**Background**

Chemistry labs run rotary evaporators and jacketed glass vessels that need cold coolant for hours at a time. Tap water is wasteful and never colder than the main. We need a benchtop cooling circulator: it chills its own bath of coolant and pumps it round a closed loop through the glassware.

**Goals**

- Bath from −15 °C up to 5 K below room temperature, held within ±0.3 K.
- At least 600 W of cooling at +20 °C and 100 W at −15 °C, in rooms up to 30 °C.
- At least 4 L of coolant, either glycol-water or ethanol.
- At least 4 L/min of water through two 1.5 m hoses, with never more than 0.5 bar on the glass.
- Runs unattended overnight. It must stop by itself, without relying on software, if coolant runs low or its airflow is blocked.
- Dust can be cleaned out without tools, and the bath emptied without tipping the unit.

**Constraints**

- Bench space, with all fittings: 250 mm wide, 550 mm deep, 550 mm high.
- At most 32 kg dry, lifted by two people, sometimes while full.
- Supply 220 V, 50 Hz through a detachable cord with an IEC 60320 C13 connector; at most 650 W, as the socket strip is shared.
- No cooling water at the bench; heat goes to the room.
- Hoses have 8 mm bore.
- At most 0.1 ohm from the earth pin to any outside metal panel.
- 1,000 units a year.

The maker is a laboratory equipment firm with general sheet-metal, machining, welding, brazing and electronics assembly. Outside suppliers offer castings, mouldings, extrusions, forgings, rubber, springs, tube work, plating and painting.

---

**What the bath asks for**

I size the refrigeration for 700 W at +20 °C, which leaves a margin over 600 W. With most of the compressor's input added, the condenser has to shed about 1,050 W. The bath holds 4.5 L: 18.8 kJ/K as water, but only about 8.7 kJ/K as ethanol, so ethanol sets the control problem. A full unit weighs about 34 kg, or 167 N at each of two handles. IEC 61010-1 asks handles to bear four times the weight: 4 × 167 = about 670 N each.

**Stacking it into 250 mm**

The compressor is 146 mm wide. Beside it, a 250 mm cabinet leaves about 102 mm, or 72 mm inside 15 mm foam, which is too narrow for the pump motor's 80 mm flange. Putting the tank behind the compressor leaves at most 167 mm of the 550 mm depth before any insulation. The coil and pump plates need 268 mm of lid, and the tank would shut off the rear air outlet.

So the tank goes above the compressor, on a 1.5 mm galvanised deck carried by four 12 mm aluminium posts. The compressor clears the deck by 11 mm. The condenser and fan stand in front and the controls sit above them. The result is 226 mm wide over the corner caps and 490 mm high to the fill cap.

**Shedding a kilowatt through the front**

The condenser has 20 flat aluminium tubes between two headers, with 21 layers of folded fin. Its fin area is 21 × 141 walls × 8 × 20 mm × 2 sides = 0.95 m². A 150 mm fan draws room air through it; a shroud stops air from going round the core. At an estimated 250 m³/h the air warms by about 13 K, then leaves over the compressor through side and rear slots.

The grille has toes in the base and two 12 N magnets at the top, so it pulls off by hand for brushing.

**Holding 0.3 K without stopping the compressor**

Switching the compressor is the simple way, but it must rest about three minutes before a restart. Under a 300 W load, 4.5 L of water then warms by 300 × 180 / 18,800 = 2.9 K. A heater working against the cooling would hold the temperature, but 700 W on top of 580 W breaks the input limit.

I let the compressor run and pulse hot gas into the coil through a solenoid valve every 10 s. At half duty the bath alone swings 350 W × 5 s / 8.7 kJ/K = 0.2 K in ethanol. With the coil's lag I estimate 0.3 K peak to peak.

The coil is 8 mm copper tube, nickel-plated against the coolant: 9.5 turns on a 59 mm radius. The turns alone give π × 8 mm × 3.52 m = 0.088 m².

**Pumping with no seal under the level**

An outside pump would be a cold body to lag, with more joints below the liquid. Instead the motor stands dry above the lid and drives an immersed impeller through a long shaft. A lip seal keeps vapour from the motor, and a PEEK bush guides the lower end. The stand between motor and lid is phenolic laminate, because the bath may be at −20 °C while the motor case is above 100 °C.

The 56 mm impeller at 2,800 rpm has a rim speed of 8.2 m/s, and ½ρu² gives 0.34 bar in water. With the outlet shut, 3,000 rpm and glycol-water of 1.08 kg/L make it 0.42 bar, and 0.45 in glass on the bench, 0.34 m below the level. Straight radial vanes can press harder still, so the 0.5 bar allowed on the glass isn't shown to hold.

**Tank and ports**

The tank is welded from 1.5 mm 304 sheet with a 4 mm lid, 157 × 267 mm inside. To the overflow's lower edge it holds 5.0 L gross, and about 4.75 L with coil and pump in it. Coil and pump hang from separate gasketed plates, so the pump lifts out without opening the refrigerant circuit.

Foam is 15 mm on the sides, front and floor, two layers of 12 mm at the rear, and 15 and 10 mm on top. Over about 0.21 m² at 65 K, 15 mm of foam leaks about 33 W, which the coil has to take up besides the 100 W of duty.

Outlet, return and overflow end in barbs with 9.5 mm crests for the 8 mm hose. A ball valve drains the tank.

A hose opened at the load, below bath level, could siphon coolant out even with the pump stopped. So outlet and return pipe each have an air hole inside the tank, above the overflow. The outlet's is 1.5 mm and passes at most 0.6 × 1.77 mm² × 8.2 m/s = 8.7 mL/s, or 0.5 L/min. The return's is 3 mm, as whatever leaves it is back in the bath anyway.

**Cabinet, lifting and earth**

The sides are 1 mm steel, and the base, which carries everything, is 1.5 mm. Each side has a pocket handle and a 260 mm sill folded under the base, so lifting bears on the sill as well as on the screws. The slots are 4 mm wide and keep fingers out.

A float switch cuts the relay coils for pump and compressor below 3.8 L. A 28 bar pressure switch cuts the compressor's. Neither needs firmware. Every outside panel has its own earth stud. The grille needs one too, as it is powder coated and only touches its magnets and the base. Laid on the bench for brushing, its earth tab is about 110 mm from the stud on the bulkhead, so a 145 mm wire stays on.

**Making 1,000 a year**

Sheet parts are laser cut and bent, which needs no dies at this volume. They get common inside radii, bend reliefs, and holes clear of the folds. Corner caps, handles, impeller and volute repeat often enough, or are intricate enough, for moulds; they get draft and even walls. Refrigerant lines are copper, bent where they have to turn, with radii of at least two diameters and straight ends for the sockets. Posts, barbs and coupling are turned; the square motor stand is milled and bored. The condenser is furnace brazed as one piece, then dipped in epoxy.

Compressor, fan, motor, valves, switches, seals, drier and flat tube are bought.

**Order of assembly**

Base, feet and compressor come first, then the bulkhead with condenser and fan. The discharge, liquid and vapour lines go in next, then the deck with tank, coil and pump fitted. The other refrigerant lines follow, and the circuit is brazed, tested, evacuated and charged before the pipes are lagged and the wiring is laid. Then come the rear panel, boards and fascia, the looms, and last the top, sides, corner caps, grille and fill cap.

**Check against the brief**

*Size:* met, at 226 mm wide, 490 mm high and about 486 mm deep from rocker to drain valve.

*Mass:* estimated at 28.6 kg dry against 32 kg; to be weighed. *Lifting while full:* not met yet, as the handles are designed for 200 N and need 670 N. Before release, handles, straps, side panels and their screws have to be worked out afresh and tested at that load, which may add weight.

*Bath volume:* met, 4.5 L. *Hose size and mains connector:* met, with 9.5 mm crests for 8 mm hose and a C14 inlet for the C13. *Ethanol:* not shown to be safe, as its vapour can ignite above about 13 °C and relays, switches and thermal cut-outs share the cabinet. The vapour there has to be measured at the warm end, and all these contacts sealed if it can ignite.

*Cooling:* estimated at 700 W at +20 °C and 120 W at −20 °C, before the foam's leak and the pump's heat are taken off, so 100 W at −15 °C isn't shown yet; to be tested in a 30 °C room. *Range:* to be tested. The warm end is estimated at 2 K below the room.

*Stability:* estimated at ±0.15 K; to be tested, and the control firmware is still to be written. The probe's two-wire lead adds about 0.2 K, which firmware must subtract.

*Flow:* estimated at 5 L/min less 0.5 through the outlet's air hole, so 4.5 L/min through two 1.5 m hoses; to be tested. *Pressure:* 0.45 bar by the sum above; to be tested with the outlet shut, and over 0.5 the impeller has to be made smaller and the flow tested again.

*Input:* estimated at 580 W; to be measured. *Earth:* the longest wire path, about 1 m of 1 mm² copper, is 0.02 ohm, and the grille's is shorter, at about 0.8 m; the contacts, the grille's among them, are to be tested.

*Running unattended and stopping by itself:* the cut-outs are provided in hardware; to be tested. *Siphoning:* not safe yet, as the air holes are unproven. Before release, each hose has to be opened at floor level with the pump stopped, to see that the siphon breaks. The outlet's hole can grow to 2 mm at most, which takes 0.9 of the 1 L/min of flow in hand. Glassware above the bath will then run back into it when the pump stops, and only 4.75 − 4.5 = 0.25 L fits below the overflow, so a hose and an open 2 L bottle for that port come in the box, and the manual allows at most 1.8 L of coolant above the bath. Ethanol also swells as it warms after a stop: from −20 to 30 °C, 4.5 + 1.8 = 6.3 L gains 6.3 × 0.0011 × 50 = 0.35 L, and 1.8 + 0.35 = 2.15 L still fits the 2.25 L in tank and bottle. *Cleaning without tools:* met. *Emptying:* met through the valve, except for about 0.14 L below its bore, which is drawn off through the filler neck with a small hand pump that comes in the box.

The model does not have the stronger lifting parts yet: it still has the handles, straps, side panels and screws as designed for 200 N.

The trade-offs I accept:

- The pump only presses, so it cannot serve an open vessel.
- Its motor stands in warm air, and the case may reach 115 °C; the first unit must confirm this. Run capacitors mostly bear only 85 °C, so the one on the case has to move off it.
- The R404A charge is tight: 130 g is planned, and about 150 g would flood the condenser and trip the pressure switch in a hot room.
- Lifting the pump out means taking off the top cover, both sides and the rear panel.
- The side slots need free space beside the cabinet. The 250 mm leave 12 mm a side, and whether that is enough has to be tested between walls; if it chokes the air, the rear panel needs more slots.

design.py (build123d, millimetres) builds the pieces and their assembly, and ends with product, the parts list, where each made piece names the folder of its shop programs. Its other words: bodies: what moves as one, the first standing still; joins: how the copies of a body hold; joints: a tree, each at 0 in the pose drawn; holds_by: the pair that keeps a setting, or hand, or load; stops: copies that meet at the end of a range; order: each copy with the way it comes from, and how far; show: about six seconds of the product at work; comes_out: pulls right out; along: threaded on before the wire is fixed; in_place: wound, tied or threaded where it sits; limbs: a latch, tab or flap that bends as part of its piece; yearly: how many are made in a year; spec: the ratings, loads, sizes and flows of such a product; turn: leaves its place by turning; harnesses: wires and cables with their ends, holds and runs, cut to length; fills: oil, gas, sand, potting or vacuum in a vessel, not drawn. Part 1 of 3:

FILE: design.py
"""Benchtop low-temperature cooling circulator: 4.5 L, -20 C to ambient, 220 V."""
from functools import cache
from math import atan2, cos, degrees, radians, tan

from build123d import *


# Cabinet. Panels and pipe runs share one datum: the middle of the front edge, on the bench.
WIDTH, DEPTH, FLOOR, TOP, CORNER_R = 220, 420, 20, 480, 15
SKIN, SHEET, PLATE = 1, 1.5, 4  # flanges have an inside radius of one thickness
SEAM_X, SEAM, PLAY, FIT, SNAP_FIT = 80, 1, 0.2, 0.5, 0.3  # the fits are the room at bent and powder-coated sheet
SIDE_X, PANEL_X, BASE_TOP, REAR_Y = WIDTH / 2, SEAM_X - SEAM / 2, FLOOR + SHEET, DEPTH - SKIN
FASCIA_LOW, FASCIA_HIGH = 355.5, 459.5
FLANGE, BULKHEAD_Y, BULKHEAD_X, SHELF_Y, FASCIA_FOOT, TOP_LIP, REAR_INSIDE = 18, 22, 105, 100, 37, 21, REAR_Y - SHEET
SILL, TAB_X, TAB_Z, TAB_W, TOE, GRILLE_DEPTH, GRILLE_T = (80, 340), 70, (31, 340), 14, (5, 11), 14, 2
HEX_AF, HEX_PITCH, HEX_ROWS, HEX_Z = 40, 46, 7, 182
SLOT, SLOT_PITCH, SLOT_Y, ROW_Z, ROW_PITCH = (4, 34), 10, 141, 73, 50
HANDLE, HANDLE_Z, POCKET, POCKET_DEPTH, WALL = (94, 36), 417, (86, 28), 20, 2
BARB, BARB_L, BARB_GAP = 0.8, 4, 0.15
HANDLE_BOSS, HANDLE_BOSSES, STRAP_L = (7.5, 2.8, 9), [(x, 0, -POCKET_DEPTH) for x in (-22, 22)], 70
SLOT_ROWS = [(ROW_Z + i * ROW_PITCH, 0, n) for i, n in enumerate([25, 25, 25, 15, 15, 15])] + [(HANDLE_Z, 15, 10)]  # height, first, count
GUARD_LEG, GUARD_T, GUARD_H, GUARD_Z = 15, 3, 14, 473.5
PEG_D, PEG_Y, LEDGE = 3, 9, (CORNER_R + GUARD_LEG, DEPTH - CORNER_R - GUARD_LEG)
FOOT_D, FEET = 30, [(x, y) for x in (-90, 90) for y in (60, DEPTH - 60)]
M4_CLEAR, M4_WIDE, M5_CLEAR, M6_CLEAR, CLINCH_HOLE, STANDOFF_HOLE, TAPPED, TAP_DRILLED = 4.5, 5, 6, 7, 5.4, 4.2, 11, 14

# Controls, as (x, z) on the fascia
OVERLAY, OVERLAY_AT, OVERLAY_T = (108, 75), (-15, 409), 1.5
WINDOW, WINDOW_AT, LENS = (64, 19), (-27, 430), (70, 25)
OVAL, OVAL_EYE, OVAL_AT, KEY_SPLIT, KEY_WEB, KEY_PROUD = (43, 16), (26, 8.5), (-15, 395), 13.5, 1.2, 1
KEYS, LAMPS = [(-34.5, 0), (34.5, 0), (0, 12), (0, -12)], [(-6, 0), (6, 0)]  # pump, cooling, up, down
MAT, MAT_T, MAT_WEB, BUTTON_H, KEY_GAP, KEY_STROKE = (94, 40), 1, 0.6, 5, 0.35, 0.65
MAT_POSTS = [(s * x, y) for s in (-1, 1) for x, y in ((38, 15), (38, -15), (19, 0))]
SWITCH, SWITCH_AT, SWITCH_CUT, ROCK, ROCKER_PIVOT = (26, 31), (59, 426), (22, 28), 20, 1
DISPLAY, DIGIT_PITCH = (50.3, 19, 8), 12.7
DISPLAY_AT = (WINDOW_AT[0] - DIGIT_PITCH / 2, WINDOW_AT[1])  # the first of its four digits shows the sign
BOARD_T, STANDOFF_H, CONTROL_HOLES = 1.6, 10, [(x, y) for x in (-50, 50) for y in (-33, 1)]
POWER_HOLES = [(x, y) for x in (-66, 66) for y in (-26, 26)]
POWER, POWER_AT = (140, 60), (0, 68, FASCIA_LOW - SKIN + STANDOFF_H)
SOCKETS, SOCKET_Y, POLE = {"compressor": -52, "fan": -35, "valve": -17, "pump": 4, "mains": 22}, 24, 3.96
HOUSINGS = {"mains": "white", "compressor": "red", "fan": "black", "pump": "blue", "valve": "yellow"}  # J1 to J5, and their plugs
POWER_LINK, LEVEL_PLUG, PRESSURE_PLUG, CONTROL_LINK, PROBE_PLUG = (20, -24), (-42, -24), (-32, -24), (24, -33), (-47, -16)
LINK_NETS = ["COOL", "PUMP", "GAS", "SAFE", "GND", "+5V"]
INLET_CUT, INLET_AT = (27.5, 31.5), (58, 435)  # IEC 60320 C14 with fuse drawer, above all the ports
INLET_DEPTH, SWITCH_DEPTH, INLET_PINS = 22, 20, [(7, -3), (-7, -3), (0, -7)]  # live, neutral, earth

# Condenser and fan
CORE_AT, TUBES, TUBE_PITCH, FLAT_TUBE = Vector(0, 39, 142), 20, 10, (20, 2)
FIN_T, FIN_PITCH, FIN_WALLS, FIN_H = 0.1, 1.1, 141, TUBE_PITCH - FLAT_TUBE[1]  # 1 m2 sheds 1050 W at 22 K over the room
CORE_X, CORE_Z = (FIN_WALLS - 1) * FIN_PITCH / 2, (TUBES * TUBE_PITCH + FIN_H) / 2
HEADER_X, HEADER_D, HEADER_BORE, HEADER_L, TUBE_L, BRAZE_GAP = 92, 28, 24, 2 * (CORE_Z - SHEET), 174, 0.05
CHANNEL, CHANNEL_PITCH, CHANNELS = (2.2, 1), 2.9, 6
PLUG_D, PLUG_L, BAFFLE_T, BAFFLE_Z = HEADER_BORE - 3 * BRAZE_GAP, 5, 3, 30  # plugs are turned to suit each lot of tube
UNION_D, UNION_BODY, UNION_L, UNION_Y, UNION_Z, SOCKET = 10, 12, 22, 11, 90, 10
SHROUD_Y, SHROUD_SCREW, CORE_STUD, CORE_FLANGE = 78, (30, 68), (50, 9), (60, 15)
FAN, FAN_L, FAN_FLANGE, FAN_BORE, FAN_HOLES, FAN_Z = 150, 50, 4, 144, 124, 125

# Compressor, deck and tank
COMPRESSOR_Y, GROMMET_SEAT, GROMMET_H, FOOT_PLATE, WASHER_T, TERMINAL_BOX = 285, 10, 18, 3, 1.6, Vector(0, 190, 115)
MOUNTS = [(x, COMPRESSOR_Y + y) for x in (-35, 35) for y in (-85, 85)]
DECK_Z, DECK_W, POST_D, POST_CHAMFER, POSTS = 210, 170, 12, 0.5, [(x, y) for x in (-70, 70) for y in (150, 400)]
POST_L = DECK_Z - SHEET - BASE_TOP
FOAM, REAR_FOAM, THIN_FOAM, TANK_W, TANK_L, TANK_H, TANK_Y = 15, 12, 10, 160, 270, 135, 255  # two layers at the rear
TANK_Z, TANK_FRONT, TANK_REAR = DECK_Z + FOAM, TANK_Y - TANK_L / 2, TANK_Y + TANK_L / 2
LID_Z, JACKET = TANK_Z + TANK_H + PLATE, (TANK_W + 2 * FOAM, TANK_L + 2 * FOAM)
SPACER_D, SPACER_BORE, TANK_FEET = 14, 7, [(x, TANK_Y + y) for x in (-45, 45) for y in (-115, 115)]
FILLER, NECK_D, NECK_BORE, NECK_TOP, CAP_D, CAP_H, CAP_R = (-30, 190), 50, 46, 483, 60, 7, 2
CAP_PLUG, CAP_GROOVE, CAP_SEAL_Z = (45.6, 14), (40.6, 4), -8  # an O-ring 40 x 3 is squeezed 10%
PROBE_AT, PROBE_THREAD, PROBE_BOSS, PROBE_HEAD, NECK_LEAD = (-52, 250), 8, (16, 9), 18, (0.8, 2)  # the probe stands between coil and pump

# The coil and the pump each hang from a gasketed plate, screwed over an opening in the tank's lid
COIL_PLATE, PUMP_PLATE, PLATE_R, RIM, GASKET_T, GASKET_SQUEEZE = (TANK_W, 156), (TANK_W, 112), 5, 13, 2, 0.3
COIL_Y, PUMP_Y, PLATE_Z = TANK_FRONT + COIL_PLATE[1] / 2, TANK_REAR - PUMP_PLATE[1] / 2, LID_Z + GASKET_T - GASKET_SQUEEZE
PLATE_TOP, FOAM_JOINT = PLATE_Z + PLATE, TANK_FRONT + COIL_PLATE[1]
JACKET_H, JACKET_Z = PLATE_TOP - TANK_Z, (PLATE_TOP + TANK_Z) / 2
SCREW_X = 73
COIL_SCREWS = [(s * SCREW_X, COIL_Y + y) for s in (-1, 1) for y in (-60, 0, 60)]
PUMP_SCREWS = [(s * SCREW_X, PUMP_Y + y) for s in (-1, 1) for y in (-38, 38)]
FLOAT_AT, FLOAT_THREAD, FLOAT_STEM = (-51, 312), 8, 12  # it opens under 3.8 L

# Immersed pump, about its own axis. It has a pressure stage but no suction stage, so it serves closed loops only
MOTOR, MOTOR_L, MOTOR_FLANGE, MOTOR_PILOT, MOTOR_SHAFT_L, MOTOR_SCREWS = 80, 85, 6, (73, 2), 32, (66.5, 66.5)  # 80 frame
STAND_H, STAND_FLOOR, STAND_SPIGOT, STAND_BORE, STAND_FIT, VENT_D, VENT_Z = 20, 11, (24, 3), 18, 0.05, 5, 14
SEAL, BUSH_D = (22, 7), 10  # shaft seal DIN 3760 8 x 22 x 7
PUMP_COVER, COVER_X, PUMP_R = (108, 84), -8, 15
COLUMN_D, COLUMN_L, RELIEF_D, RELIEF_Z, PIPE_D, PIPE_BEND, RISER = 28, 105, 14, (15, 91), 10, 25, (-54, 14)
MOTOR_Z, COVER_Z = PLATE_TOP + STAND_H, PLATE_Z - COLUMN_L - PLATE
SHAFT_D, SHAFT_L, SHAFT_FLAT, FLAT_L, SHAFT_Z = 8, 109, 3.5, 8, COVER_Z - 9.5  # 1.5 between the shafts lets the impeller be set
COUPLING_D, COUPLING_L, SET_SCREW_Z = 16, 20, (5, 15)
COUPLING_Z = MOTOR_Z - MOTOR_SHAFT_L - COUPLING_L / 2
IMPELLER_D, HUB_D, HUB_H, VANES, VANE_H = 56, 13, 7, 6, 7  # 8 m/s at 2800 rpm gives 0.3 bar shut off
CASING_R, CASING_AT, CASING_H, CASING_WALL, EYE_D, BOSS_R, BOSS_D, THROAT = 33, (0, -2.5), 16, 2.5, 24, 38, 9, (-20, -20)
CASING_FILLET = CASING_WALL / 2
BOSSES = [Vector(CASING_AT) + place.position for place in PolarLocations(BOSS_R, 3)]

# Rear ports, as (x, z): welded pipes that leave through grommets. The barbs take hose of 8 mm bore, and 4.5 L stand 6.5 under the overflow
OUTLET, RETURN, OVERFLOW, DRAIN = (RISER[0], 406), (56, 352), (RISER[0], 350), (RISER[0], 232.5)
PORTS, PORT_Y, PORT_HOLE, JET_Z = [OUTLET, RETURN, OVERFLOW, DRAIN], DEPTH + 5, 20, 290
AIR_Z, OUTLET_AIR, RETURN_AIR = 356, 1.5, 3  # holes above the overflow that let air in, to break a siphon
PORT_BORE, PORT_SPIGOT, PORT_COLLAR, STUB_L = 6, 7.9, (12, 5), PORT_Y - TANK_REAR
NOZZLE = [(4, 0), *[p for z in (3, 9, 15) for p in ((4, z), (4.75, z + 1.5))], (3.8, 22)]
DRAIN_HOLE, DRAIN_THREAD, COCK_Y, COCK_L, BALL_Z = 8, (9.73, 0.907, 8), PORT_Y + 2, 30, 18  # ISO 228 G1/8
SIGHT_AT, SIGHT_D, SIGHT_L, SIGHT_THREAD, SIGHT_WINDOW = (0, 338), 32, 24, (26, 1.5, 13), 18  # it shows 4.0 to 4.8 L
SIGHT_BORE = SIGHT_THREAD[0] - SIGHT_THREAD[1]

# Refrigerant lines
COIL_D, COIL_R, COIL_PITCH, COIL_TURNS, COIL_AT, LEG_Y, LEG_TOP = 8, 59, 10, 9.5, (0, COIL_Y, 236), 153, 386
STAY_D, STAY_R, STAY_ANGLE = 4, 6.2, 60
LINE_D, LINE_WALL, LINE_BEND, SUCTION_BEND, JOINT_STOP, TEE_STOP, LAGGING = 6, 1, 12, 19, 2, 5, 6
DRIER_AT, DRIER_D, DRIER_L, CLIP_TAB = Vector(-52, 35, 285), 19, 90, 18
CAPILLARY_D, CAPILLARY_WALL, CAPILLARY_COIL = 2, 0.4, (18, 3, 11)  # 1.2 x 1500 passes 7 g/s for 700 W
INJECTION = Vector(COIL_R, LEG_Y, LEG_TOP + TEE_STOP)  # where the capillary and the hot gas enter the coil
CAPILLARY_TOP = Vector(86, 79, INJECTION.Z)
CAPILLARY_AT = Vector(CAPILLARY_TOP.X - CAPILLARY_COIL[0], (DRIER_AT.Y + CAPILLARY_TOP.Y) / 2, DRIER_AT.Z)
TEES, VALVE_INLET, CUT_OUT_L = [Vector(HEADER_X, 96, z) for z in (CORE_AT.Z + UNION_Z, 402)], Vector(30, 0, 40), 55
UNION_SEAT = CORE_AT.Y + UNION_Y + UNION_L - SOCKET
NIPPLE_L, HOT_GAS_L = TEES[0].Y - TEE_STOP - UNION_SEAT, TEES[1].Z - TEES[0].Z - 2 * TEE_STOP
ACCUMULATOR, ACCUMULATOR_AT = (40, 100), Vector(-80, 186, BASE_TOP + FOAM)  # 0.1 L, as much as the flooded coil holds
ACCUMULATOR_PORTS, SUCTION_Y, SUCTION_Z = [Vector(x, 0, ACCUMULATOR[1]) for x in (-11, 11)], 93, 172
SUCTION_PORT, DISCHARGE_PORT, CHARGE_PORT, KNEE = Vector(-97, 250, 125), Vector(HEADER_X, 330, 120), Vector(-40, 382, 125), 15
SLEEVES = {"accumulator": (ACCUMULATOR[0], FOAM + ACCUMULATOR[1]), "neck": (NECK_D, 85), "reducer": (COIL_D + 2, 30)}  # bore, length

X, Y, Z = Vector(1, 0, 0), Vector(0, 1, 0), Vector(0, 0, 1)
ON, UNDER = (Align.CENTER, Align.CENTER, Align.MIN), (Align.CENTER, Align.CENTER, Align.MAX)
CUT = Mode.SUBTRACT
SIDES = {"Right side-1": 1, "Left side-1": -1}

# M4 screws into clinch nuts: what is held, what carries the nut, the head's seat, the way out, the grip
PANEL_FIXINGS = [
    *[(side, "Base-1", (s * 99, y, FLOOR - SKIN), -Z, SKIN + SHEET) for side, s in SIDES.items() for y in (110, 310)],
    *[(side, "Bulkhead-1", (s * TAB_X, BULKHEAD_Y - SKIN, z), -Y, 2 * SKIN) for side, s in SIDES.items() for z in TAB_Z],
    *[(side, "Rear panel-1", (s * 86.5, DEPTH, z), Y, SKIN + SHEET) for side, s in SIDES.items() for z in (60, 250, 440)],
    *[("Top cover-1", "Rear panel-1", (x, DEPTH, TOP - 11), Y, SKIN + SHEET) for x in (-55, 55)],
    *[("Rear panel-1", host, (x, REAR_Y, z), Y, 2 * SHEET) for host, z in (("Base-1", FLOOR + 11), ("Deck-1", DECK_Z - 11)) for x in (-45, 45)],
    *[("Base-1", "Bulkhead-1", (x, 10, FLOOR), -Z, SKIN + SHEET) for x in (-30, 30)],
    *[("Fascia-1", "Bulkhead-1", (x, 31, FASCIA_LOW + SKIN), Z, 2 * SKIN) for x in (-35, 35)],
    *[(plate, "Shroud-1", (s * SHROUD_SCREW[0], SHROUD_SCREW[1], CORE_AT.Z + up * (CORE_Z + SHEET)), Z * up, SKIN + SHEET)
      for plate, up in (("End plate-1", 1), ("End plate-2", -1)) for s in (-1, 1)]]
FAN_FIXINGS = [("Fan frame-1", "Shroud-1", (s * FAN_HOLES / 2, SHROUD_Y + FAN_FLANGE, FAN_Z + up * FAN_HOLES / 2), Y, FAN_FLANGE + SKIN)
               for s in (-1, 1) for up in (-1, 1)]
FOOT_FIXINGS = [("Foot", "Base-1", (x, y, FLOOR - 6), -Z, 6 + SHEET) for x, y in FEET]
FIXINGS = PANEL_FIXINGS + FAN_FIXINGS + FOOT_FIXINGS
CORE_STUDS = [(s * CORE_STUD[0], BULKHEAD_Y, CORE_AT.Z + up * (CORE_Z + CORE_STUD[1])) for s in (-1, 1) for up in (-1, 1)]
TOP_STUDS = [(x, TOP_LIP - 7, FASCIA_HIGH + SKIN) for x in (-72, 72)]  # at the fascia's open ends, where fingers and a spanner reach
MAGNETS = [(x, BULKHEAD_Y, TAB_Z[1]) for x in (-45, 45)]

# Earth studs: what carries each, its foot, the way it stands, and the way its wire leaves. Each takes one wire, so that undoing one earth
# loosens no other: a ring terminal or, on the four covers that come off, a tag for a locking receptacle
EARTHS = {**{name: ("Rear panel-1", (x, REAR_INSIDE, z), -Y, out) for name, x, z, out in (
              ("inlet", 15, 450, X), ("to bulkhead", 15, 408, X), ("to right", 15, 392, X),
              ("to top", -15, 450, -X), ("to left", -15, 434, -X), ("to pump", -15, 408, Z - X))},
          **{name: ("Bulkhead-1", (x, BULKHEAD_Y + SKIN, z), Y, out) for name, x, z, out in (
              ("bulkhead", 95, 290, Z), ("to fascia", 97, 330, -X), ("to compressor", -95, 305, X), ("to base", -95, 321, X))},
          "base": ("Base-1", (-88, 128, BASE_TOP), Z, X), "to fan": ("Base-1", (-85, 112, BASE_TOP), Z, X - Y),
          "fascia": ("Fascia-1", (68, 27, FASCIA_LOW + SKIN), Z, X * 3 + Y),
          "to grille": ("Bulkhead-1", (0, BULKHEAD_Y, 30), -Y, Z),  # in front, under the air window
          "right": ("Right side-1", (SIDE_X - SKIN, 375, 452), -X, -Y), "left": ("Left side-1", (SKIN - SIDE_X, 375, 452), X, -Y),
          "top": ("Top cover-1", (-62, 375, TOP - SKIN), -Z, -Y),
          "grille": ("Grille-1", (PANEL_X - GRILLE_T, 9, 50), -X, Z)}
COVERS, BASE_EARTHS, STUD_FLANGE, RING_T = ["right", "left", "top", "grille"], ["base", "to fan"], 1, 0.8
BLADE_W, BLADE_T, BLADE_L = 6.3, 0.8, 8  # tabs to IEC 61210
TAG, TAG_KNEE, TAG_ANGLE, TAG_L = (9, 4.3, BLADE_T), 7, 45, BLADE_L + 2

SADDLE, TIE_SLOT, MOUNT_HOLE, POST_FOOT, EDGE_GRIP, CLIP_PAD = (8, 10, 5), (5, 2), 4.8, 11, 8, (13, 13, 1.5)  # for ties to 4.8 wide
CABLE_POSTS, MAINS_RISE = [(52, 250, -15), (25, 140, 0)], 45  # x, y, turn
SENSOR_POSTS = [(60, 205, 45), (-15, 234, 90), (-73, 218, 0), (-73, 168, 0)]
POST_HOLES = [post[:2] for post in CABLE_POSTS + SENSOR_POSTS]
SHELF_POST, SHELF_RISE, SHROUD_CLIP = (-75, 80, FASCIA_LOW), 30, (-58, SHROUD_Y, 228)
EDGE_CLIPS = [((s * SEAM_X, 52, FASCIA_LOW - SKIN / 2), X * s) for s in SIDES.values()]  # they keep the looms off the shelf's cut edges
CLIPS = [(62, REAR_INSIDE, 395), (-60, REAR_INSIDE, 442)]

# The compressor's terminal box. Its cover slides off to the right, and shuts the cord's bush into a notch in the floor
BOX, BOX_COVER, BOX_LAP, CORD_BUSH = Vector(60, 50, 60), Vector(42, 24, 58), 10, (14, 10, 6)  # the bush's rim, neck and bore
BOX_CORNER = TERMINAL_BOX + Vector(BOX.X, -BOX.Y, BOX.Z) / 2
CORD_GRIP = BOX_CORNER + (-WALL - PLAY - CORD_BUSH[0] / 2, (BOX_COVER.Y + WALL) / 2, WALL / 2 - BOX.Z)
RELAY_FACE = BOX_CORNER + (-BOX_COVER.X, (BOX_COVER.Y + WALL) / 2, -BOX.Z / 4)
COVER_SCREW = BOX_CORNER + (0, BOX_COVER.Y + BOX_LAP / 2, -BOX.Z / 2)

# Terminals of the bought units, each in its own frame: the tabs' width, the way they point, the way of their row, and their roots
FAN_BLOCK, FAN_BLOCK_AT = (10, 12, 18), Vector(-FAN / 2 - 3, 0, FAN_L - 10)
CAPACITOR_BOX, CAPACITOR_AT = (37, 16, 26), Vector(0, -MOTOR / 2 - 5, MOTOR_L / 2)
VALVE_BLOCK, VALVE_BLOCK_Z, VALVE_WAY = (20, 12, 17), 61, X.rotate(Axis.Z, 150)  # the coil is turned to face the rear, away from the hot pipes
BLADES = {"Mains inlet": (BLADE_W, -Z, X, {pole: (*spot, -INLET_DEPTH) for pole, spot in (("L", (8, 6)), ("N", (-8, 6)), ("PE", (0, -7)))}),
          "Switch body": (BLADE_W, -Z, X, {pole + side: (x, y, -SWITCH_DEPTH) for pole, x in (("L", 5), ("N", -5)) for side, y in (("1", 6), ("2", -6))}),
          "Compressor": (BLADE_W, X, Y, {pole: RELAY_FACE + (0, *spot) for pole, spot in (("L", (-5, 0)), ("N", (5, 0)), ("PE", (0, -10)))}),
          "Fan frame": (2.8, Y, Z, {pole: FAN_BLOCK_AT + (0, FAN_BLOCK[1] / 2, z) for pole, z in (("L", -4), ("N", 4))}),
          "Pump motor": (BLADE_W, -Y, X, {pole: CAPACITOR_AT + (x, -CAPACITOR_BOX[1] / 2, 0) for pole, x in (("L", 6), ("N", -6))}),
          "Hot gas valve": (BLADE_W, VALVE_WAY, Z, {pole: VALVE_WAY * VALVE_BLOCK[2] + Z * (VALVE_BLOCK_Z + z) for pole, z in (("L", 5), ("N", -5))})}
EARTH_SCREWS, EARTH_BOSS = {"Fan frame": Vector(-FAN / 2 - 6, 0, 22), "Pump motor": Vector(-MOTOR / 2 - 4, 0, 40)}, (10, 8, 7)  # d, height, M4 depth


def at(point, way=Z):
    """The place whose z axis leaves a point along a way."""
    return Plane(point, x_dir=Y if Vector(way).X else X, z_dir=way).location


def on_front(spot, y=0):
    return at((spot[0], y, spot[1]), -Y)


def on_rear(spot, y=REAR_Y):
    return at((spot[0], y, spot[1]), Y)


def aimed(point, way, toward):
    """The same place, turned so that its x axis points toward a given side."""
    return Plane(point, x_dir=toward, z_dir=way).location


def facing(point, target):
    """The upright place at a point whose x axis heads for a target."""
    return Location(point, degrees(atan2(target.Y - point.Y, target.X - point.X)))


def corners(size):
    return [Pos(sx * size[0] / 2, sy * size[1] / 2) for sx in (-1, 1) for sy in (-1, 1)]


def bent(radius, *points):
    """Straight runs through the points, with a bend at each corner."""
    here, *rest = map(Vector, points)
    with BuildLine() as line:
        for corner, beyond in zip(rest, rest[1:]):
            a, b = (corner - here).normalized(), (beyond - corner).normalized()
            setback = radius * tan(radians(a.get_angle(b) / 2))
            run = Line(here, corner - a * setback)
            here = TangentArc(run @ 1, corner + b * setback, tangent=a) @ 1
        Line(here, rest[-1])
    return line.wire()


def folded(plane, path, span, t=SKIN, radius=None):
    """Sheet folded along a middle line, between two offsets of the plane."""
    with BuildPart() as p:
        with BuildSketch(plane.offset(span[0])):
            trace(bent(radius or 1.5 * t, *path), t)
        extrude(amount=span[1] - span[0], dir=plane.z_dir)
    return p.part


def turned(profile):
    """A solid of revolution from (radius, z) corners."""
    with BuildPart() as p:
        with BuildSketch(Plane.XZ):
            Polygon(*profile, align=None)
        revolve(axis=Axis.Z)
    return p.part


def ring(outside, bore, length):
    return turned([(bore / 2, 0), (outside / 2, 0), (outside / 2, length), (bore / 2, length)])


def piped(path, d, wall):
    with BuildPart() as p:
        with BuildSketch(Plane(path @ 0, z_dir=path % 0)):
            Circle(d / 2)
            Circle(d / 2 - wall, mode=CUT)
        sweep(path=path)
    return p.part


def pierce(places, d, reach=5):
    """Round holes through the wall at each place of the piece being built."""
    with Locations(*places):
        Cylinder(d / 2, 2 * reach, mode=CUT)


def blind_thread(places, d, core):
    pierce(places, core, TAP_DRILLED)
    pierce(places, d, TAPPED)


def fixing_holes(copy):
    for held, host, point, way, grip in FIXINGS:
        if copy == held:
            pierce([at(point, way)], M4_WIDE)
        if copy == host:
            pierce([at(point, way) * Pos(0, 0, -grip)], CLINCH_HOLE)


def blades(name):
    """The tabs of the unit being built."""
    width, way, row, roots = BLADES[name]
    with Locations(*[aimed(root, way, row) for root in roots.values()]):
        Box(width, BLADE_T, BLADE_L, align=ON)


def barbs(height, width, panel=SKIN):
    """Two ramps that snap behind a panel, above and below a body of that height."""
    with BuildPart() as p:
        with BuildSketch(Plane.YZ):
            root, tip, back = height / 2 - 0.5, height / 2 + BARB, -panel - BARB_GAP
            Polygon((root, back), (root, back - BARB_L), (tip, back - 0.6), (tip, back), align=None)
            mirror(about=Plane.YZ)
        extrude(amount=width / 2, both=True)
    return p.part


# ---- Cabinet
# The cut edges of the powder-coated panels are broken 0.2 to 0.3 by brushing the flat blanks; they are drawn square

def make_base():
    x, y, z, rim = SIDE_X - SKIN - FIT - SHEET / 2, REAR_INSIDE - SHEET / 2, FLOOR + SHEET / 2, FLOOR + FLANGE
    with BuildPart() as p:
        add(folded(Plane.ZX, [(rim, -x), (z, -x), (z, x), (rim, x)], (BULKHEAD_Y + SKIN, DEPTH - CORNER_R), SHEET))
        add(folded(Plane.YZ, [(0, z), (y, z), (y, rim)], (-PANEL_X, PANEL_X), SHEET))
        with BuildSketch(Plane.XY.offset(FLOOR)):  # the floor runs on into the corners, to keep fingers out
            with Locations((0, DEPTH / 2)):
                RectangleRounded(2 * x + SHEET, DEPTH - 2 * (SKIN + FIT), CORNER_R - SKIN - FIT)
            Rectangle(2 * (x - 3 * SHEET), 2 * (BULKHEAD_Y + SKIN), mode=Mode.INTERSECT)
            with Locations((0, DEPTH - CORNER_R)):
                Rectangle(2 * (SIDE_X - CORNER_R - 2 * SHEET), CORNER_R)
        extrude(amount=SHEET)
        with Locations(*[(s * PANEL_X, sum(TOE) / 2, z) for s in (-1, 1)]):  # notches for the grille's toes
            Box(2 * (GRILLE_T + FIT), TOE[1] - TOE[0] + 2 * FIT, SHEET, mode=CUT)
        pierce([ACCUMULATOR_AT - Z * FOAM], M6_CLEAR)
        pierce([(*spot, z) for spot in POSTS], M5_CLEAR)
        fixing_holes("Base-1")
    return p.part


@cache
def make_right_side():
    h = SKIN / 2
    x, edge, low, tab_y = SIDE_X - h, SEAM_X + SEAM / 2, FLOOR - SKIN, BULKHEAD_Y - h
    with BuildPart() as p:
        add(folded(Plane.XY, [(edge, DEPTH - h), (x, DEPTH - h), (x, h), (edge + 2 * SKIN, h)], (low, TOP), radius=CORNER_R - h))
        add(folded(Plane.XY, [(edge + 5, h), (edge + h, h), (edge + h, BULKHEAD_Y - 2 * SKIN)], (BASE_TOP + FIT, TOP - SKIN)))
        for z in TAB_Z:
            add(folded(Plane.XY, [(edge + h, 5), (edge + h, tab_y), (TAB_X - TAB_W / 2, tab_y)], (z - TAB_W / 2, z + TAB_W / 2)))
        # a sill reaches under the base, and a ledge under the top cover stiffens the edge above the handle
        for span, z, up in ((SILL, low, 1), (LEDGE, TOP - SKIN, -1)):
            with Locations((x, DEPTH / 2, z)):  # bend reliefs
                Box(SKIN, span[1] - span[0] + 2 * SKIN, 5 * SKIN, mode=CUT)
            add(folded(Plane.ZX, [(z + 5 * up, x), (z + h * up, x), (z + h * up, SIDE_X - FLANGE)], span))
        with BuildSketch(Plane.YZ.offset(SIDE_X)):
            with Locations(*[(SLOT_Y + (first + i) * SLOT_PITCH, z) for z, first, count in SLOT_ROWS for i in range(count)]):
                Rectangle(*SLOT)
            with Locations((DEPTH / 2, HANDLE_Z)):
                Rectangle(POCKET[0] + SNAP_FIT, POCKET[1] + SNAP_FIT)
        extrude(amount=-SKIN, mode=CUT)
        pierce([at((x, y, GUARD_Z), X) for y in (CORNER_R + PEG_Y, DEPTH - CORNER_R - PEG_Y)], PEG_D + FIT)
        fixing_holes("Right side-1")
    return p.part


def make_left_side():
    return mirror(make_right_side(), Plane.YZ)


def make_top_cover():
    h, half = SKIN / 2, SIDE_X - SKIN - FIT
    z, lip = TOP - h, FASCIA_HIGH + h
    with BuildPart() as p:
        with BuildSketch(Plane.XY.offset(TOP)):
            with Locations((0, DEPTH / 2)):
                RectangleRounded(2 * half, DEPTH - 2 * (SKIN + FIT), CORNER_R - SKIN - FIT)
                with GridLocations(0, DEPTH, 1, 2):  # bend reliefs
                    Rectangle(2 * (PANEL_X + SKIN), 5 * SKIN, mode=CUT)
        extrude(amount=-SKIN)
        add(folded(Plane.YZ, [(TOP_LIP, lip), (h, lip), (h, z), (DEPTH - h, z), (DEPTH - h, FASCIA_HIGH)], (-PANEL_X, PANEL_X)))
        pierce([(*FILLER, z)], NECK_D + 2)
        pierce(TOP_STUDS, 4)
        fixing_holes("Top cover-1")
    return p.part


def make_grille():
    h = GRILLE_T / 2
    x = PANEL_X - h
    with BuildPart() as p:
        add(folded(Plane.XY, [(-x, GRILLE_DEPTH), (-x, h), (x, h), (x, GRILLE_DEPTH)], (BASE_TOP + SEAM, FASCIA_LOW - SEAM), GRILLE_T))
        with BuildSketch(Plane.YZ.offset(x), Plane.YZ.offset(-x)):  # heels stand on the base, toes drop into it
            Polygon((TOE[0], BASE_TOP + SEAM), (TOE[0], FLOOR - SKIN), (TOE[1], FLOOR - SKIN), (TOE[1], BASE_TOP),
                    (GRILLE_DEPTH, BASE_TOP), (GRILLE_DEPTH, BASE_TOP + SEAM), align=None)
        extrude(amount=h, both=True)
        with BuildSketch(Plane(on_front((0, HEX_Z)))):
            for row in range(HEX_ROWS):
                with Locations((0, (row - HEX_ROWS // 2) * HEX_PITCH * cos(radians(30)))), GridLocations(HEX_PITCH, 0, 3 + row % 2, 1):
                    RegularPolygon(HEX_AF / 2, 6, major_radius=False, rotation=30)
            Rectangle(2 * HEX_PITCH + HEX_AF, TOP, mode=Mode.INTERSECT)
        extrude(amount=-GRILLE_T, mode=CUT)
    return p.part


def key_outlines(grow):
    """Four keys cut from an oval ring by webs at 45 degrees."""
    with BuildSketch() as s:
        Ellipse(OVAL[0] + grow, OVAL[1] + grow)
        Ellipse(OVAL_EYE[0] - grow, OVAL_EYE[1] - grow, mode=CUT)
        for angle in (45, 135, 225, 315):
            with Locations(Location((KEY_SPLIT if angle in (45, 315) else -KEY_SPLIT, 0), angle)):
                Rectangle(OVAL[0], KEY_WEB + 2 * (PLAY - grow), align=(Align.MIN, Align.CENTER), mode=CUT)
        fillet([v for v in s.vertices() if abs(v.Y) > 1], 0.4 + grow)
    return s.sketch


def make_fascia():
    h = SKIN / 2
    low, high = FASCIA_LOW + h, FASCIA_HIGH - h
    with BuildPart() as p:
        add(folded(Plane.YZ, [(FASCIA_FOOT, low), (h, low), (h, high), (TOP_LIP, high)], (-PANEL_X, PANEL_X)))
        with BuildSketch(Plane.XZ):
            with Locations(WINDOW_AT):
                Rectangle(LENS[0] + 2 * FIT, LENS[1] + 2 * FIT)
            with Locations(SWITCH_AT):
                Rectangle(SWITCH_CUT[0] + SNAP_FIT, SWITCH_CUT[1] + SNAP_FIT)
            with Locations(OVAL_AT):
                add(key_outlines(PLAY))
                with Locations(*LAMPS):
                    Circle(1.5)
        extrude(amount=-SKIN, mode=CUT)
        pierce([on_front(OVERLAY_AT) * Pos(spot) for spot in CONTROL_HOLES], STANDOFF_HOLE)
        pierce(TOP_STUDS, M5_CLEAR)
        fixing_holes("Fascia-1")
    return p.part


def make_bulkhead():
    h = SKIN / 2
    y, low, high = BULKHEAD_Y + h, BASE_TOP + h, FASCIA_LOW - h
    with BuildPart() as p:
        with Locations((0, y, (low + high) / 2)):
            Box(2 * BULKHEAD_X, SKIN, high - low - 3 * SKIN)
        add(folded(Plane.YZ, [(GRILLE_T + SEAM, low), (y, low), (y, CORE_AT.Z)], (-CORE_FLANGE[0], CORE_FLANGE[0])))
        add(folded(Plane.YZ, [(y, CORE_AT.Z), (y, high), (SHELF_Y, high)], (-SEAM_X, SEAM_X)))
        with Locations((0, y, CORE_AT.Z)):  # air window
            Box(2 * CORE_X, SKIN, 2 * CORE_Z, mode=CUT)
        pierce([at(spot, Y) for spot in CORE_STUDS], 4)
        pierce([at(spot, Y) for spot in MAGNETS], M4_CLEAR)
        pierce([Pos(0, POWER_AT[1], high) * Pos(spot) for spot in POWER_HOLES], STANDOFF_HOLE)
        pierce([SHELF_POST], MOUNT_HOLE)
        fixing_holes("Bulkhead-1")
    return p.part


def make_rear_panel():
    x, y = SIDE_X - CORNER_R - SHEET / 2, REAR_Y - SHEET / 2
    with BuildPart() as p:
        add(folded(Plane.XY, [(-x, y - 12), (-x, y), (x, y), (x, y - 12)], (FLOOR, TOP - 2 * SKIN), SHEET))
        with BuildSketch(Plane.XZ.offset(-REAR_Y)):
            with Locations((0, ROW_Z + ROW_PITCH)), GridLocations(SLOT_PITCH, ROW_PITCH, 13, 3):
                Rectangle(*SLOT)
            with Locations(INLET_AT):
                Rectangle(INLET_CUT[0] + SNAP_FIT, INLET_CUT[1] + SNAP_FIT)
        extrude(amount=SHEET, mode=CUT)
        pierce([on_rear(port) for port in PORTS], PORT_HOLE)
        pierce([on_rear(SIGHT_AT)], SIGHT_D + 5)
        fixing_holes("Rear panel-1")
    return p.part


def make_deck():
    x, y, z, rim = (DECK_W - SHEET) / 2, REAR_INSIDE - SHEET / 2, DECK_Z - SHEET / 2, DECK_Z - FLANGE
    with BuildPart() as p:
        add(folded(Plane.ZX, [(rim, -x), (z, -x), (z, x), (rim, x)], (TANK_FRONT - FOAM, DEPTH - 10), SHEET))
        add(folded(Plane.YZ, [(TANK_REAR, z), (y, z), (y, rim)], (-60, 60), SHEET))
        pierce([(*spot, z) for spot in POSTS + TANK_FEET], M5_CLEAR)
        fixing_holes("Deck-1")
    return p.part


def make_deck_post():
    with BuildPart() as p:
        Cylinder(POST_D / 2, POST_L, align=ON)
        chamfer(p.edges().filter_by(GeomType.CIRCLE), POST_CHAMFER)
        blind_thread([(0, 0, 0), (0, 0, POST_L)], 5, 4.2)
    return p.part


def make_corner_cap():
    r = CORNER_R + GUARD_T / 2
    with BuildPart() as p:
        with BuildSketch():
            with BuildLine():
                FilletPolyline((-GUARD_LEG, -r), (r, -r), (r, GUARD_LEG), radius=r)
            trace(line_width=GUARD_T)
        extrude(amount=GUARD_H / 2, both=True, taper=0.6)
        with Locations(at((r, PEG_Y, 0), -X)):
            Cylinder(PEG_D / 2, 5, align=ON)
    return p.part


def pocket():
    with BuildPart() as p:
        with BuildSketch(Plane.XY.offset(WALL)):
            RectangleRounded(POCKET[0] - 2 * WALL, POCKET[1] - 2 * WALL, 2)
        extrude(amount=-POCKET_DEPTH, taper=1.5)
        fillet(p.edges().group_by(Axis.Z)[0], 1)
    return p.part


def make_handle():
    with BuildPart() as p:
        with BuildSketch():
            RectangleRounded(*HANDLE, 1.5)
        extrude(amount=WALL, taper=1.5)
        with BuildSketch():
            RectangleRounded(*POCKET, 4)
        extrude(amount=-POCKET_DEPTH, taper=1.5)
        fillet(p.edges().group_by(Axis.Z)[0], 1 + WALL)
        add(pocket(), mode=CUT)
        d, pilot, high = HANDLE_BOSS
        with Locations(*HANDLE_BOSSES):
            Cone(d / 2 - 0.2, d / 2, high, align=UNDER)
            Cone(pilot / 2 + 0.05, pilot / 2 - 0.05, high, align=UNDER, mode=CUT)
    return p.part


def make_handle_strap():
    """Screwed to the handle's back, it clamps the side panel between its legs and the handle's rim."""
    y, back = (POCKET[1] + HANDLE[1]) / 4, -POCKET_DEPTH - HANDLE_BOSS[2] - SHEET / 2
    with BuildPart() as p:
        add(folded(Plane.YZ, [(-y, -SKIN), (-y, back), (y, back), (y, -SKIN)], (-STRAP_L / 2, STRAP_L / 2), SHEET))
        pierce([(x, 0, back) for x, _, _ in HANDLE_BOSSES], 4)
    return p.part


# ---- Controls

def make_overlay():
    with BuildPart() as p:
        with BuildSketch():
            RectangleRounded(*OVERLAY, 1.5)
            with Locations(Vector(WINDOW_AT) - Vector(OVERLAY_AT)):
                Rectangle(*WINDOW, mode=CUT)
            with Locations(Vector(OVAL_AT) - Vector(OVERLAY_AT)):
                add(key_outlines(PLAY), mode=CUT)
                with Locations(*LAMPS):
                    Circle(0.8, mode=CUT)
        extrude(amount=OVERLAY_T)
    return p.part


def make_lens():
    with BuildPart() as p:
        with BuildSketch():
            RectangleRounded(*LENS, 1)
        extrude(amount=SKIN)
    return p.part


def make_keypad():
    with BuildPart() as p:
        with BuildSketch():
            RectangleRounded(*MAT, 8)
            with Locations(*LAMPS):
                Circle(2, mode=CUT)
        extrude(amount=-MAT_T)
        with BuildSketch(Plane.XY.offset(-MAT_WEB)):  # the thin web on which the keys sink
            Ellipse(OVAL[0] + 2, OVAL[1] + 2)
            Ellipse(OVAL_EYE[0] - 2, OVAL_EYE[1] - 2, mode=CUT)
        extrude(amount=-MAT_T, mode=CUT)
        with BuildSketch():
            add(key_outlines(-PLAY))
        extrude(amount=SKIN + OVERLAY_T + KEY_PROUD)
        with Locations(*KEYS):  # plungers over the buttons
            Cylinder(2, STANDOFF_H - SKIN - BUTTON_H - KEY_GAP, align=UNDER)
        with Locations(*MAT_POSTS):  # posts that the board presses against the fascia
            Cone(2, 2.5, STANDOFF_H - SKIN + PLAY, align=UNDER)
    return p.part


def board(size, holes):
    with BuildPart() as p:
        Box(*size, BOARD_T, align=ON)
        pierce(holes, 3.2)
    return p.part


def make_control_board():
    return board(OVERLAY, CONTROL_HOLES)


def make_power_board():
    return board(POWER, POWER_HOLES)


# ---- Condenser: three passes of flat tubes between two headers

def make_flat_tube():
    with BuildPart() as p:
        with BuildSketch(Plane.YZ):
            SlotOverall(*FLAT_TUBE)
            with GridLocations(CHANNEL_PITCH, 0, CHANNELS, 1):
                Rectangle(*CHANNEL, mode=CUT)
        extrude(amount=TUBE_L / 2, both=True)
    return p.part


def make_fin():
    with BuildPart() as p:
        with BuildSketch(Plane.XZ):
            with Locations((CORE_X, FIN_H / 2)):
                Rectangle(2 * CORE_X + FIN_T, FIN_H)
            with Locations(*[((i + 0.5) * FIN_PITCH, FIN_H / 2 + (FIN_T if i % 2 else -FIN_T)) for i in range(FIN_WALLS - 1)]):
                Rectangle(FIN_PITCH - FIN_T, FIN_H, mode=CUT)
        extrude(amount=-FLAT_TUBE[0])
    return p.part


def make_header():
    with BuildPart() as p:
        with BuildSketch(Plane.XY.offset(-HEADER_L / 2)):
            Ellipse(HEADER_D / 2, HEADER_D / 2)  # round drawn tube
            Ellipse(HEADER_BORE / 2, HEADER_BORE / 2, mode=CUT)
        extrude(amount=HEADER_L)
        with BuildSketch(Plane.YZ), GridLocations(0, TUBE_PITCH, 1, TUBES):
            SlotOverall(FLAT_TUBE[0] + 2 * BRAZE_GAP, FLAT_TUBE[1] + 2 * BRAZE_GAP)
        extrude(amount=-HEADER_D, mode=CUT)
        with Locations((HEADER_D / 2, 0, BAFFLE_Z)):
            Box(HEADER_D, 2 * HEADER_D, BAFFLE_T + 2 * BRAZE_GAP, mode=CUT)
        pierce([at((0, HEADER_D / 2, UNION_Z), Y)], UNION_D)
    return p.part


def make_header_plug():
    """Its flange lies between the header's end and the end plate."""
    with BuildPart() as p:
        Cylinder(PLUG_D / 2, PLUG_L, align=ON)
        Cylinder(HEADER_D / 2, SHEET, align=UNDER)
    return p.part


def make_header_baffle():
    with BuildPart() as p:
        with BuildSketch():
            Circle(HEADER_D / 2)
            split(bisect_by=Plane.YZ)
            Circle(PLUG_D / 2)
        extrude(amount=BAFFLE_T)
    return p.part


def make_header_union():
    with BuildPart() as p:
        Cylinder(UNION_D / 2 - BRAZE_GAP, UNION_L, align=ON)
        with Locations((0, 0, UNION_L)):
            Cylinder(UNION_BODY / 2, UNION_Y + UNION_L - HEADER_D / 2, align=UNDER)
            CounterBoreHole(LINE_D / 2 - LINE_WALL, LINE_D / 2 + BRAZE_GAP, SOCKET)
    return p.part


def make_end_plate():
    front, rear = BULKHEAD_Y + SKIN - CORE_AT.Y, SHROUD_Y - CORE_AT.Y
    h = SHEET / 2
    with BuildPart() as p:
        with Locations((0, rear)):
            Box(2 * CORE_X + 1, rear - front - 2 * SHEET, SHEET, align=(Align.CENTER, Align.MAX, Align.MIN))
        Box(2 * HEADER_X + HEADER_BORE, -2 * (front + 2 * SHEET), SHEET, align=ON)  # ears that carry the headers
        add(folded(Plane.YZ, [(0, h), (front + h, h), (front + h, CORE_FLANGE[1])], (-CORE_FLANGE[0], CORE_FLANGE[0]), SHEET))
        pierce([at((s * CORE_STUD[0], front, CORE_STUD[1]), Y) for s in (-1, 1)], M4_WIDE)
        pierce([(s * SHROUD_SCREW[0], SHROUD_SCREW[1] - CORE_AT.Y) for s in (-1, 1)], M4_WIDE)
    return p.part


def make_shroud():
    h = SKIN / 2
    y, mouth, low, high = SHROUD_Y - h, CORE_AT.Y + FLAT_TUBE[0] / 2 + 1, CORE_AT.Z - CORE_Z + h, CORE_AT.Z + CORE_Z - h
    with BuildPart() as p:
        add(folded(Plane.XY, [(-CORE_X, mouth), (-CORE_X, y), (CORE_X, y), (CORE_X, mouth)], (low + 2 * SKIN, high - 2 * SKIN)))
        add(folded(Plane.YZ, [(SHROUD_Y - FLANGE, low), (y, low), (y, high), (SHROUD_Y - FLANGE, high)], (2 * SKIN - CORE_X, CORE_X - 2 * SKIN)))
        pierce([at((0, y, FAN_Z), Y)], FAN_BORE)
        pierce([at(SHROUD_CLIP, Y)], MOUNT_HOLE)
        fixing_holes("Shroud-1")
    return p.part


# ---- Refrigerant lines

REDUCER, VALVE, STAY = facing(INJECTION, CAPILLARY_TOP), facing(INJECTION + Z * TEE_STOP, TEES[1]), Location((0, COIL_Y), STAY_ANGLE)


def coiled(centre, radius, pitch, turns, lead, bend, before, after):
    """An upright helix with a level lead at each end, which bends on through further points."""
    with BuildLine() as line:
        helix = Helix(pitch, pitch * turns, radius, center=centre)
        for end, slope, way, further in ((helix @ 0, -(helix % 0), -Y, before), (helix @ 1, helix % 1, Y.rotate(Axis.Z, 360 * turns), after)):
            blend = Spline(end, end + way * 3, tangents=(slope, way))
            FilletPolyline(blend @ 1, end + way * lead, *further(end + way * lead), radius=bend)
    return line.wire()


def evaporator_path():
    def leg(foot):
        return [(foot.X, foot.Y, LEG_TOP)]
    return coiled(COIL_AT, COIL_R, COIL_PITCH, COIL_TURNS, COIL_AT[1] - LEG_Y, 3.5 * COIL_D, leg, leg)


def capillary_path():
    return coiled(CAPILLARY_AT, *CAPILLARY_COIL, CAPILLARY_AT.Y - DRIER_AT.Y, 8, lambda p: [DRIER_AT + X * (DRIER_L - SOCKET)],
                  lambda p: [CAPILLARY_TOP, (REDUCER * Pos(TEE_STOP, 0)).position])


def suction_path(start=LEG_TOP + JOINT_STOP):
    end, crest = ACCUMULATOR_AT + ACCUMULATOR_PORTS[0], LEG_TOP + 40
    return bent(SUCTION_BEND, (-COIL_R, LEG_Y, start), (-COIL_R, LEG_Y, crest), (end.X, SUCTION_Y, crest),
                (end.X, SUCTION_Y, SUCTION_Z), (end.X, end.Y, SUCTION_Z), end)


def vapour_path():
    start, end = ACCUMULATOR_AT + ACCUMULATOR_PORTS[1], SUCTION_PORT
    return bent(SUCTION_BEND, start, (start.X, start.Y, SUCTION_Z), (end.X, end.Y, SUCTION_Z), end)


def discharge_path():
    x, y, z = DISCHARGE_PORT
    return bent(LINE_BEND, TEES[0] - Z * TEE_STOP, (x, TEES[0].Y, z + 50), (x, y + 50, z + 50), (x, y + 50, z), DISCHARGE_PORT)


def liquid_path():
    x, z, y = -HEADER_X, CORE_AT.Z - UNION_Z, UNION_SEAT + SOCKET
    return bent(LINE_BEND, (x, UNION_SEAT, z), (x, SHELF_Y, z), (x, SHELF_Y, z + 45), (x, y, CORE_AT.Z), (x, y, DRIER_AT.Z),
                (x, DRIER_AT.Y, DRIER_AT.Z), DRIER_AT + X * SOCKET)


def bypass_path():
    end = (VALVE * Pos(VALVE_INLET)).position
    return bent(LINE_BEND, TEES[1] + Z * TEE_STOP, (TEES[1].X, TEES[1].Y, end.Z), end)


def stay_path():
    """A hairpin that hangs from the coil plate and cradles the turns opposite the legs."""
    inner, outer, low = COIL_R - STAY_R, COIL_R + STAY_R, COIL_AT[2] + COIL_PITCH * STAY_ANGLE / 360
    with BuildLine() as line:
        Line((inner, 0, PLATE_TOP), (inner, 0, low))
        TangentArc((inner, 0, low), (outer, 0, low), tangent=-Z)
        Line((outer, 0, low), (outer, 0, PLATE_TOP))
    return line.wire()


def make_coil_stay():
    path = stay_path()
    with BuildPart() as p:
        with BuildSketch(Plane(path @ 0)):
            Circle(STAY_D / 2)
        sweep(path=path)
    return p.part


def make_evaporator():
    return piped(evaporator_path(), COIL_D, LINE_WALL)


def make_capillary():
    return piped(capillary_path(), CAPILLARY_D, CAPILLARY_WALL)


def make_suction_line():
    return piped(suction_path(), COIL_D, LINE_WALL)


def make_vapour_line():
    return piped(vapour_path(), COIL_D, LINE_WALL)


def make_discharge_line():
    return piped(discharge_path(), LINE_D, LINE_WALL)


def make_liquid_line():
    return piped(liquid_path(), LINE_D, LINE_WALL)


def make_bypass_line():
    return piped(bypass_path(), LINE_D, LINE_WALL)


def make_hot_gas_line():
    return ring(LINE_D, LINE_D - 2 * LINE_WALL, HOT_GAS_L)


def make_condenser_nipple():
    return ring(LINE_D, LINE_D - 2 * LINE_WALL, NIPPLE_L)


def lagging(path, d, start, end):
    """Pipe insulation as it lies on a line, stopping so far short of each end."""
    return piped(path.trim(start / path.length, 1 - end / path.length), d + 2 * LAGGING, LAGGING - PLAY / 2)


def make_vapour_sleeve():
    knee = SUCTION_PORT - Z * KNEE
    return lagging(Wire([*vapour_path().edges(), *bent(LINE_BEND, SUCTION_PORT, knee, knee + X * 24).edges()]), COIL_D, THIN_FOAM, 1)

def foam_tube(name):
    bore, length = SLEEVES[name]
    return ring(bore + 2 * LAGGING, bore, length)


def make_reducer_sleeve():
    with BuildPart() as p:
        add(foam_tube("reducer"))
        pierce([at((COIL_D, 0, INJECTION.Z - PLATE_TOP - FOAM), X)], CAPILLARY_D + 2)
    return p.part


def make_accumulator_cap():
    with BuildPart() as p:
        Cylinder(ACCUMULATOR[0] / 2 + LAGGING, THIN_FOAM, align=ON)
        pierce([(port.X, 0) for port in ACCUMULATOR_PORTS], COIL_D + 2, THIN_FOAM)
    return p.part


# ---- Tank

def make_tank_trough():
    h = SHEET / 2
    y = TANK_L / 2 - h
    with BuildPart() as p:
        add(folded(Plane.YZ, [(-y, TANK_H), (-y, h), (y, h), (y, TANK_H)], (SHEET - TANK_W / 2, TANK_W / 2 - SHEET), SHEET))
        for (x, z), d in ((RETURN, PIPE_D + PLAY), (OVERFLOW, PIPE_D + PLAY), (DRAIN, DRAIN_HOLE), (SIGHT_AT, SIGHT_BORE)):
            pierce([on_rear((x, z - TANK_Z), y)], d)
    return p.part


def make_tank_side():
    with BuildPart() as p:
        Box(TANK_L, TANK_H, SHEET)
        fillet(p.edges().filter_by(Axis.Z).group_by(Axis.Y)[0], 2 * SHEET)
    return p.part


def opening(plate):
    return plate[0] - 2 * RIM, plate[1] - 2 * RIM


def make_tank_lid():
    with BuildPart() as p:
        with BuildSketch():
            with Locations((0, TANK_Y)):
                Rectangle(TANK_W, TANK_L)
            for plate, y in ((COIL_PLATE, COIL_Y), (PUMP_PLATE, PUMP_Y)):
                with Locations((0, y)):
                    RectangleRounded(*opening(plate), PLATE_R, mode=CUT)
        extrude(amount=PLATE)
        pierce(COIL_SCREWS + PUMP_SCREWS, 4)
    return p.part


def hatch(size, y, screws, t, gasket=False):
    """A plate over an opening of the lid, or the gasket under it."""
    with BuildPart() as p:
        with BuildSketch(), Locations((0, y)):
            RectangleRounded(*size, PLATE_R)
            if gasket:
                RectangleRounded(*opening(size), PLATE_R, mode=CUT)
        extrude(amount=t)
        pierce(screws, M4_CLEAR)
    return p.part


def make_coil_gasket():
    return hatch(COIL_PLATE, COIL_Y, COIL_SCREWS, GASKET_T, gasket=True)


def make_coil_plate():
    with BuildPart() as p:
        add(hatch(COIL_PLATE, COIL_Y, COIL_SCREWS, PLATE))
        pierce([FILLER], NECK_BORE)
        pierce([PROBE_AT], PROBE_THREAD + FIT)
        pierce([(s * COIL_R, LEG_Y) for s in (-1, 1)], COIL_D + PLAY)
        pierce([STAY * Pos(COIL_R + s * STAY_R, 0) for s in (-1, 1)], STAY_D + PLAY)
        pierce(POST_HOLES, 4)
    return p.part


def make_tank_spacer():
    return ring(SPACER_D, SPACER_BORE, FOAM)


def make_probe_boss():
    return ring(PROBE_BOSS[0], PROBE_THREAD, PROBE_BOSS[1])


def make_filler_neck():
    r, bore, high = NECK_D / 2, NECK_BORE / 2, NECK_TOP - PLATE_TOP
    return turned([(bore, 0), (r, 0), (r, high), (bore + NECK_LEAD[0], high), (bore, high - NECK_LEAD[1])])


def make_fill_cap():
    with BuildPart() as p:
        Cylinder(CAP_D / 2, CAP_H, align=ON)
        fillet(p.edges().filter_by(GeomType.CIRCLE), CAP_R)
        Cylinder(CAP_PLUG[0] / 2, CAP_PLUG[1], align=UNDER)
        chamfer(p.edges().sort_by(Axis.Z)[0], 1)
        with Locations((0, 0, CAP_SEAL_Z - CAP_GROOVE[1] / 2)):
            add(ring(CAP_D, *CAP_GROOVE), mode=CUT)
    return p.part


def foam(size, holes=(), t=FOAM, start=0):
    """A slab that runs along y from start; its holes are (spot, diameter)."""
    with BuildPart() as p:
        with Locations((0, start + size[1] / 2)):
            Box(*size, t, align=ON)
        for spot, d in holes:
            pierce([spot], d, t)
    return p.part


def make_floor_foam():
    return foam((JACKET[0], TANK_L + FOAM), [(spot, SPACER_D) for spot in TANK_FEET + POSTS if spot[1] < TANK_REAR], start=TANK_FRONT - FOAM)


def make_side_foam():
    return foam((JACKET[1], JACKET_H), start=-JACKET_H / 2)


def make_front_foam():
    return foam((TANK_W, JACKET_H))


def make_rear_foam():
    return foam((TANK_W, PLATE_TOP - DECK_Z), [*[(port, PIPE_D) for port in PORTS[1:]], (SIGHT_AT, SIGHT_D)], REAR_FOAM, DECK_Z)


def make_lid_foam():
    holes = [(FILLER, NECK_D), (PROBE_AT, PROBE_BOSS[0]), *[((s * COIL_R, LEG_Y), COIL_D + 3) for s in (-1, 1)],
             *[(spot, POST_FOOT - 2 * PLAY) for spot in POST_HOLES]]  # the foam closes tight round the posts
    return foam((JACKET[0], COIL_PLATE[1] + FOAM), holes, start=TANK_FRONT - FOAM)


def make_pump_foam():
    with BuildPart() as p:
        add(foam((JACKET[0], TANK_REAR + FOAM - FOAM_JOINT), [((RISER[0], PUMP_Y + RISER[1]), PIPE_D), (FLOAT_AT, FLOAT_THREAD)], THIN_FOAM, FOAM_JOINT))
        with Locations((0, PUMP_Y)):
            Box(MOTOR, MOTOR, THIN_FOAM, align=ON, mode=CUT)
    return p.part


# ---- Pump

def make_pump_gasket():
    return hatch(PUMP_PLATE, PUMP_Y, PUMP_SCREWS, GASKET_T, gasket=True)


def make_pump_plate():
    with BuildPart() as p:
        add(hatch(PUMP_PLATE, PUMP_Y, PUMP_SCREWS, PLATE))
        pierce([FLOAT_AT], FLOAT_THREAD + FIT)
        with Locations((0, PUMP_Y)):
            Hole(STAND_SPIGOT[0] / 2)  # reamed after welding, in line with the seat of the bush
            pierce([RISER], PIPE_D + PLAY)
            pierce(corners(MOTOR_SCREWS), 4)
    return p.part
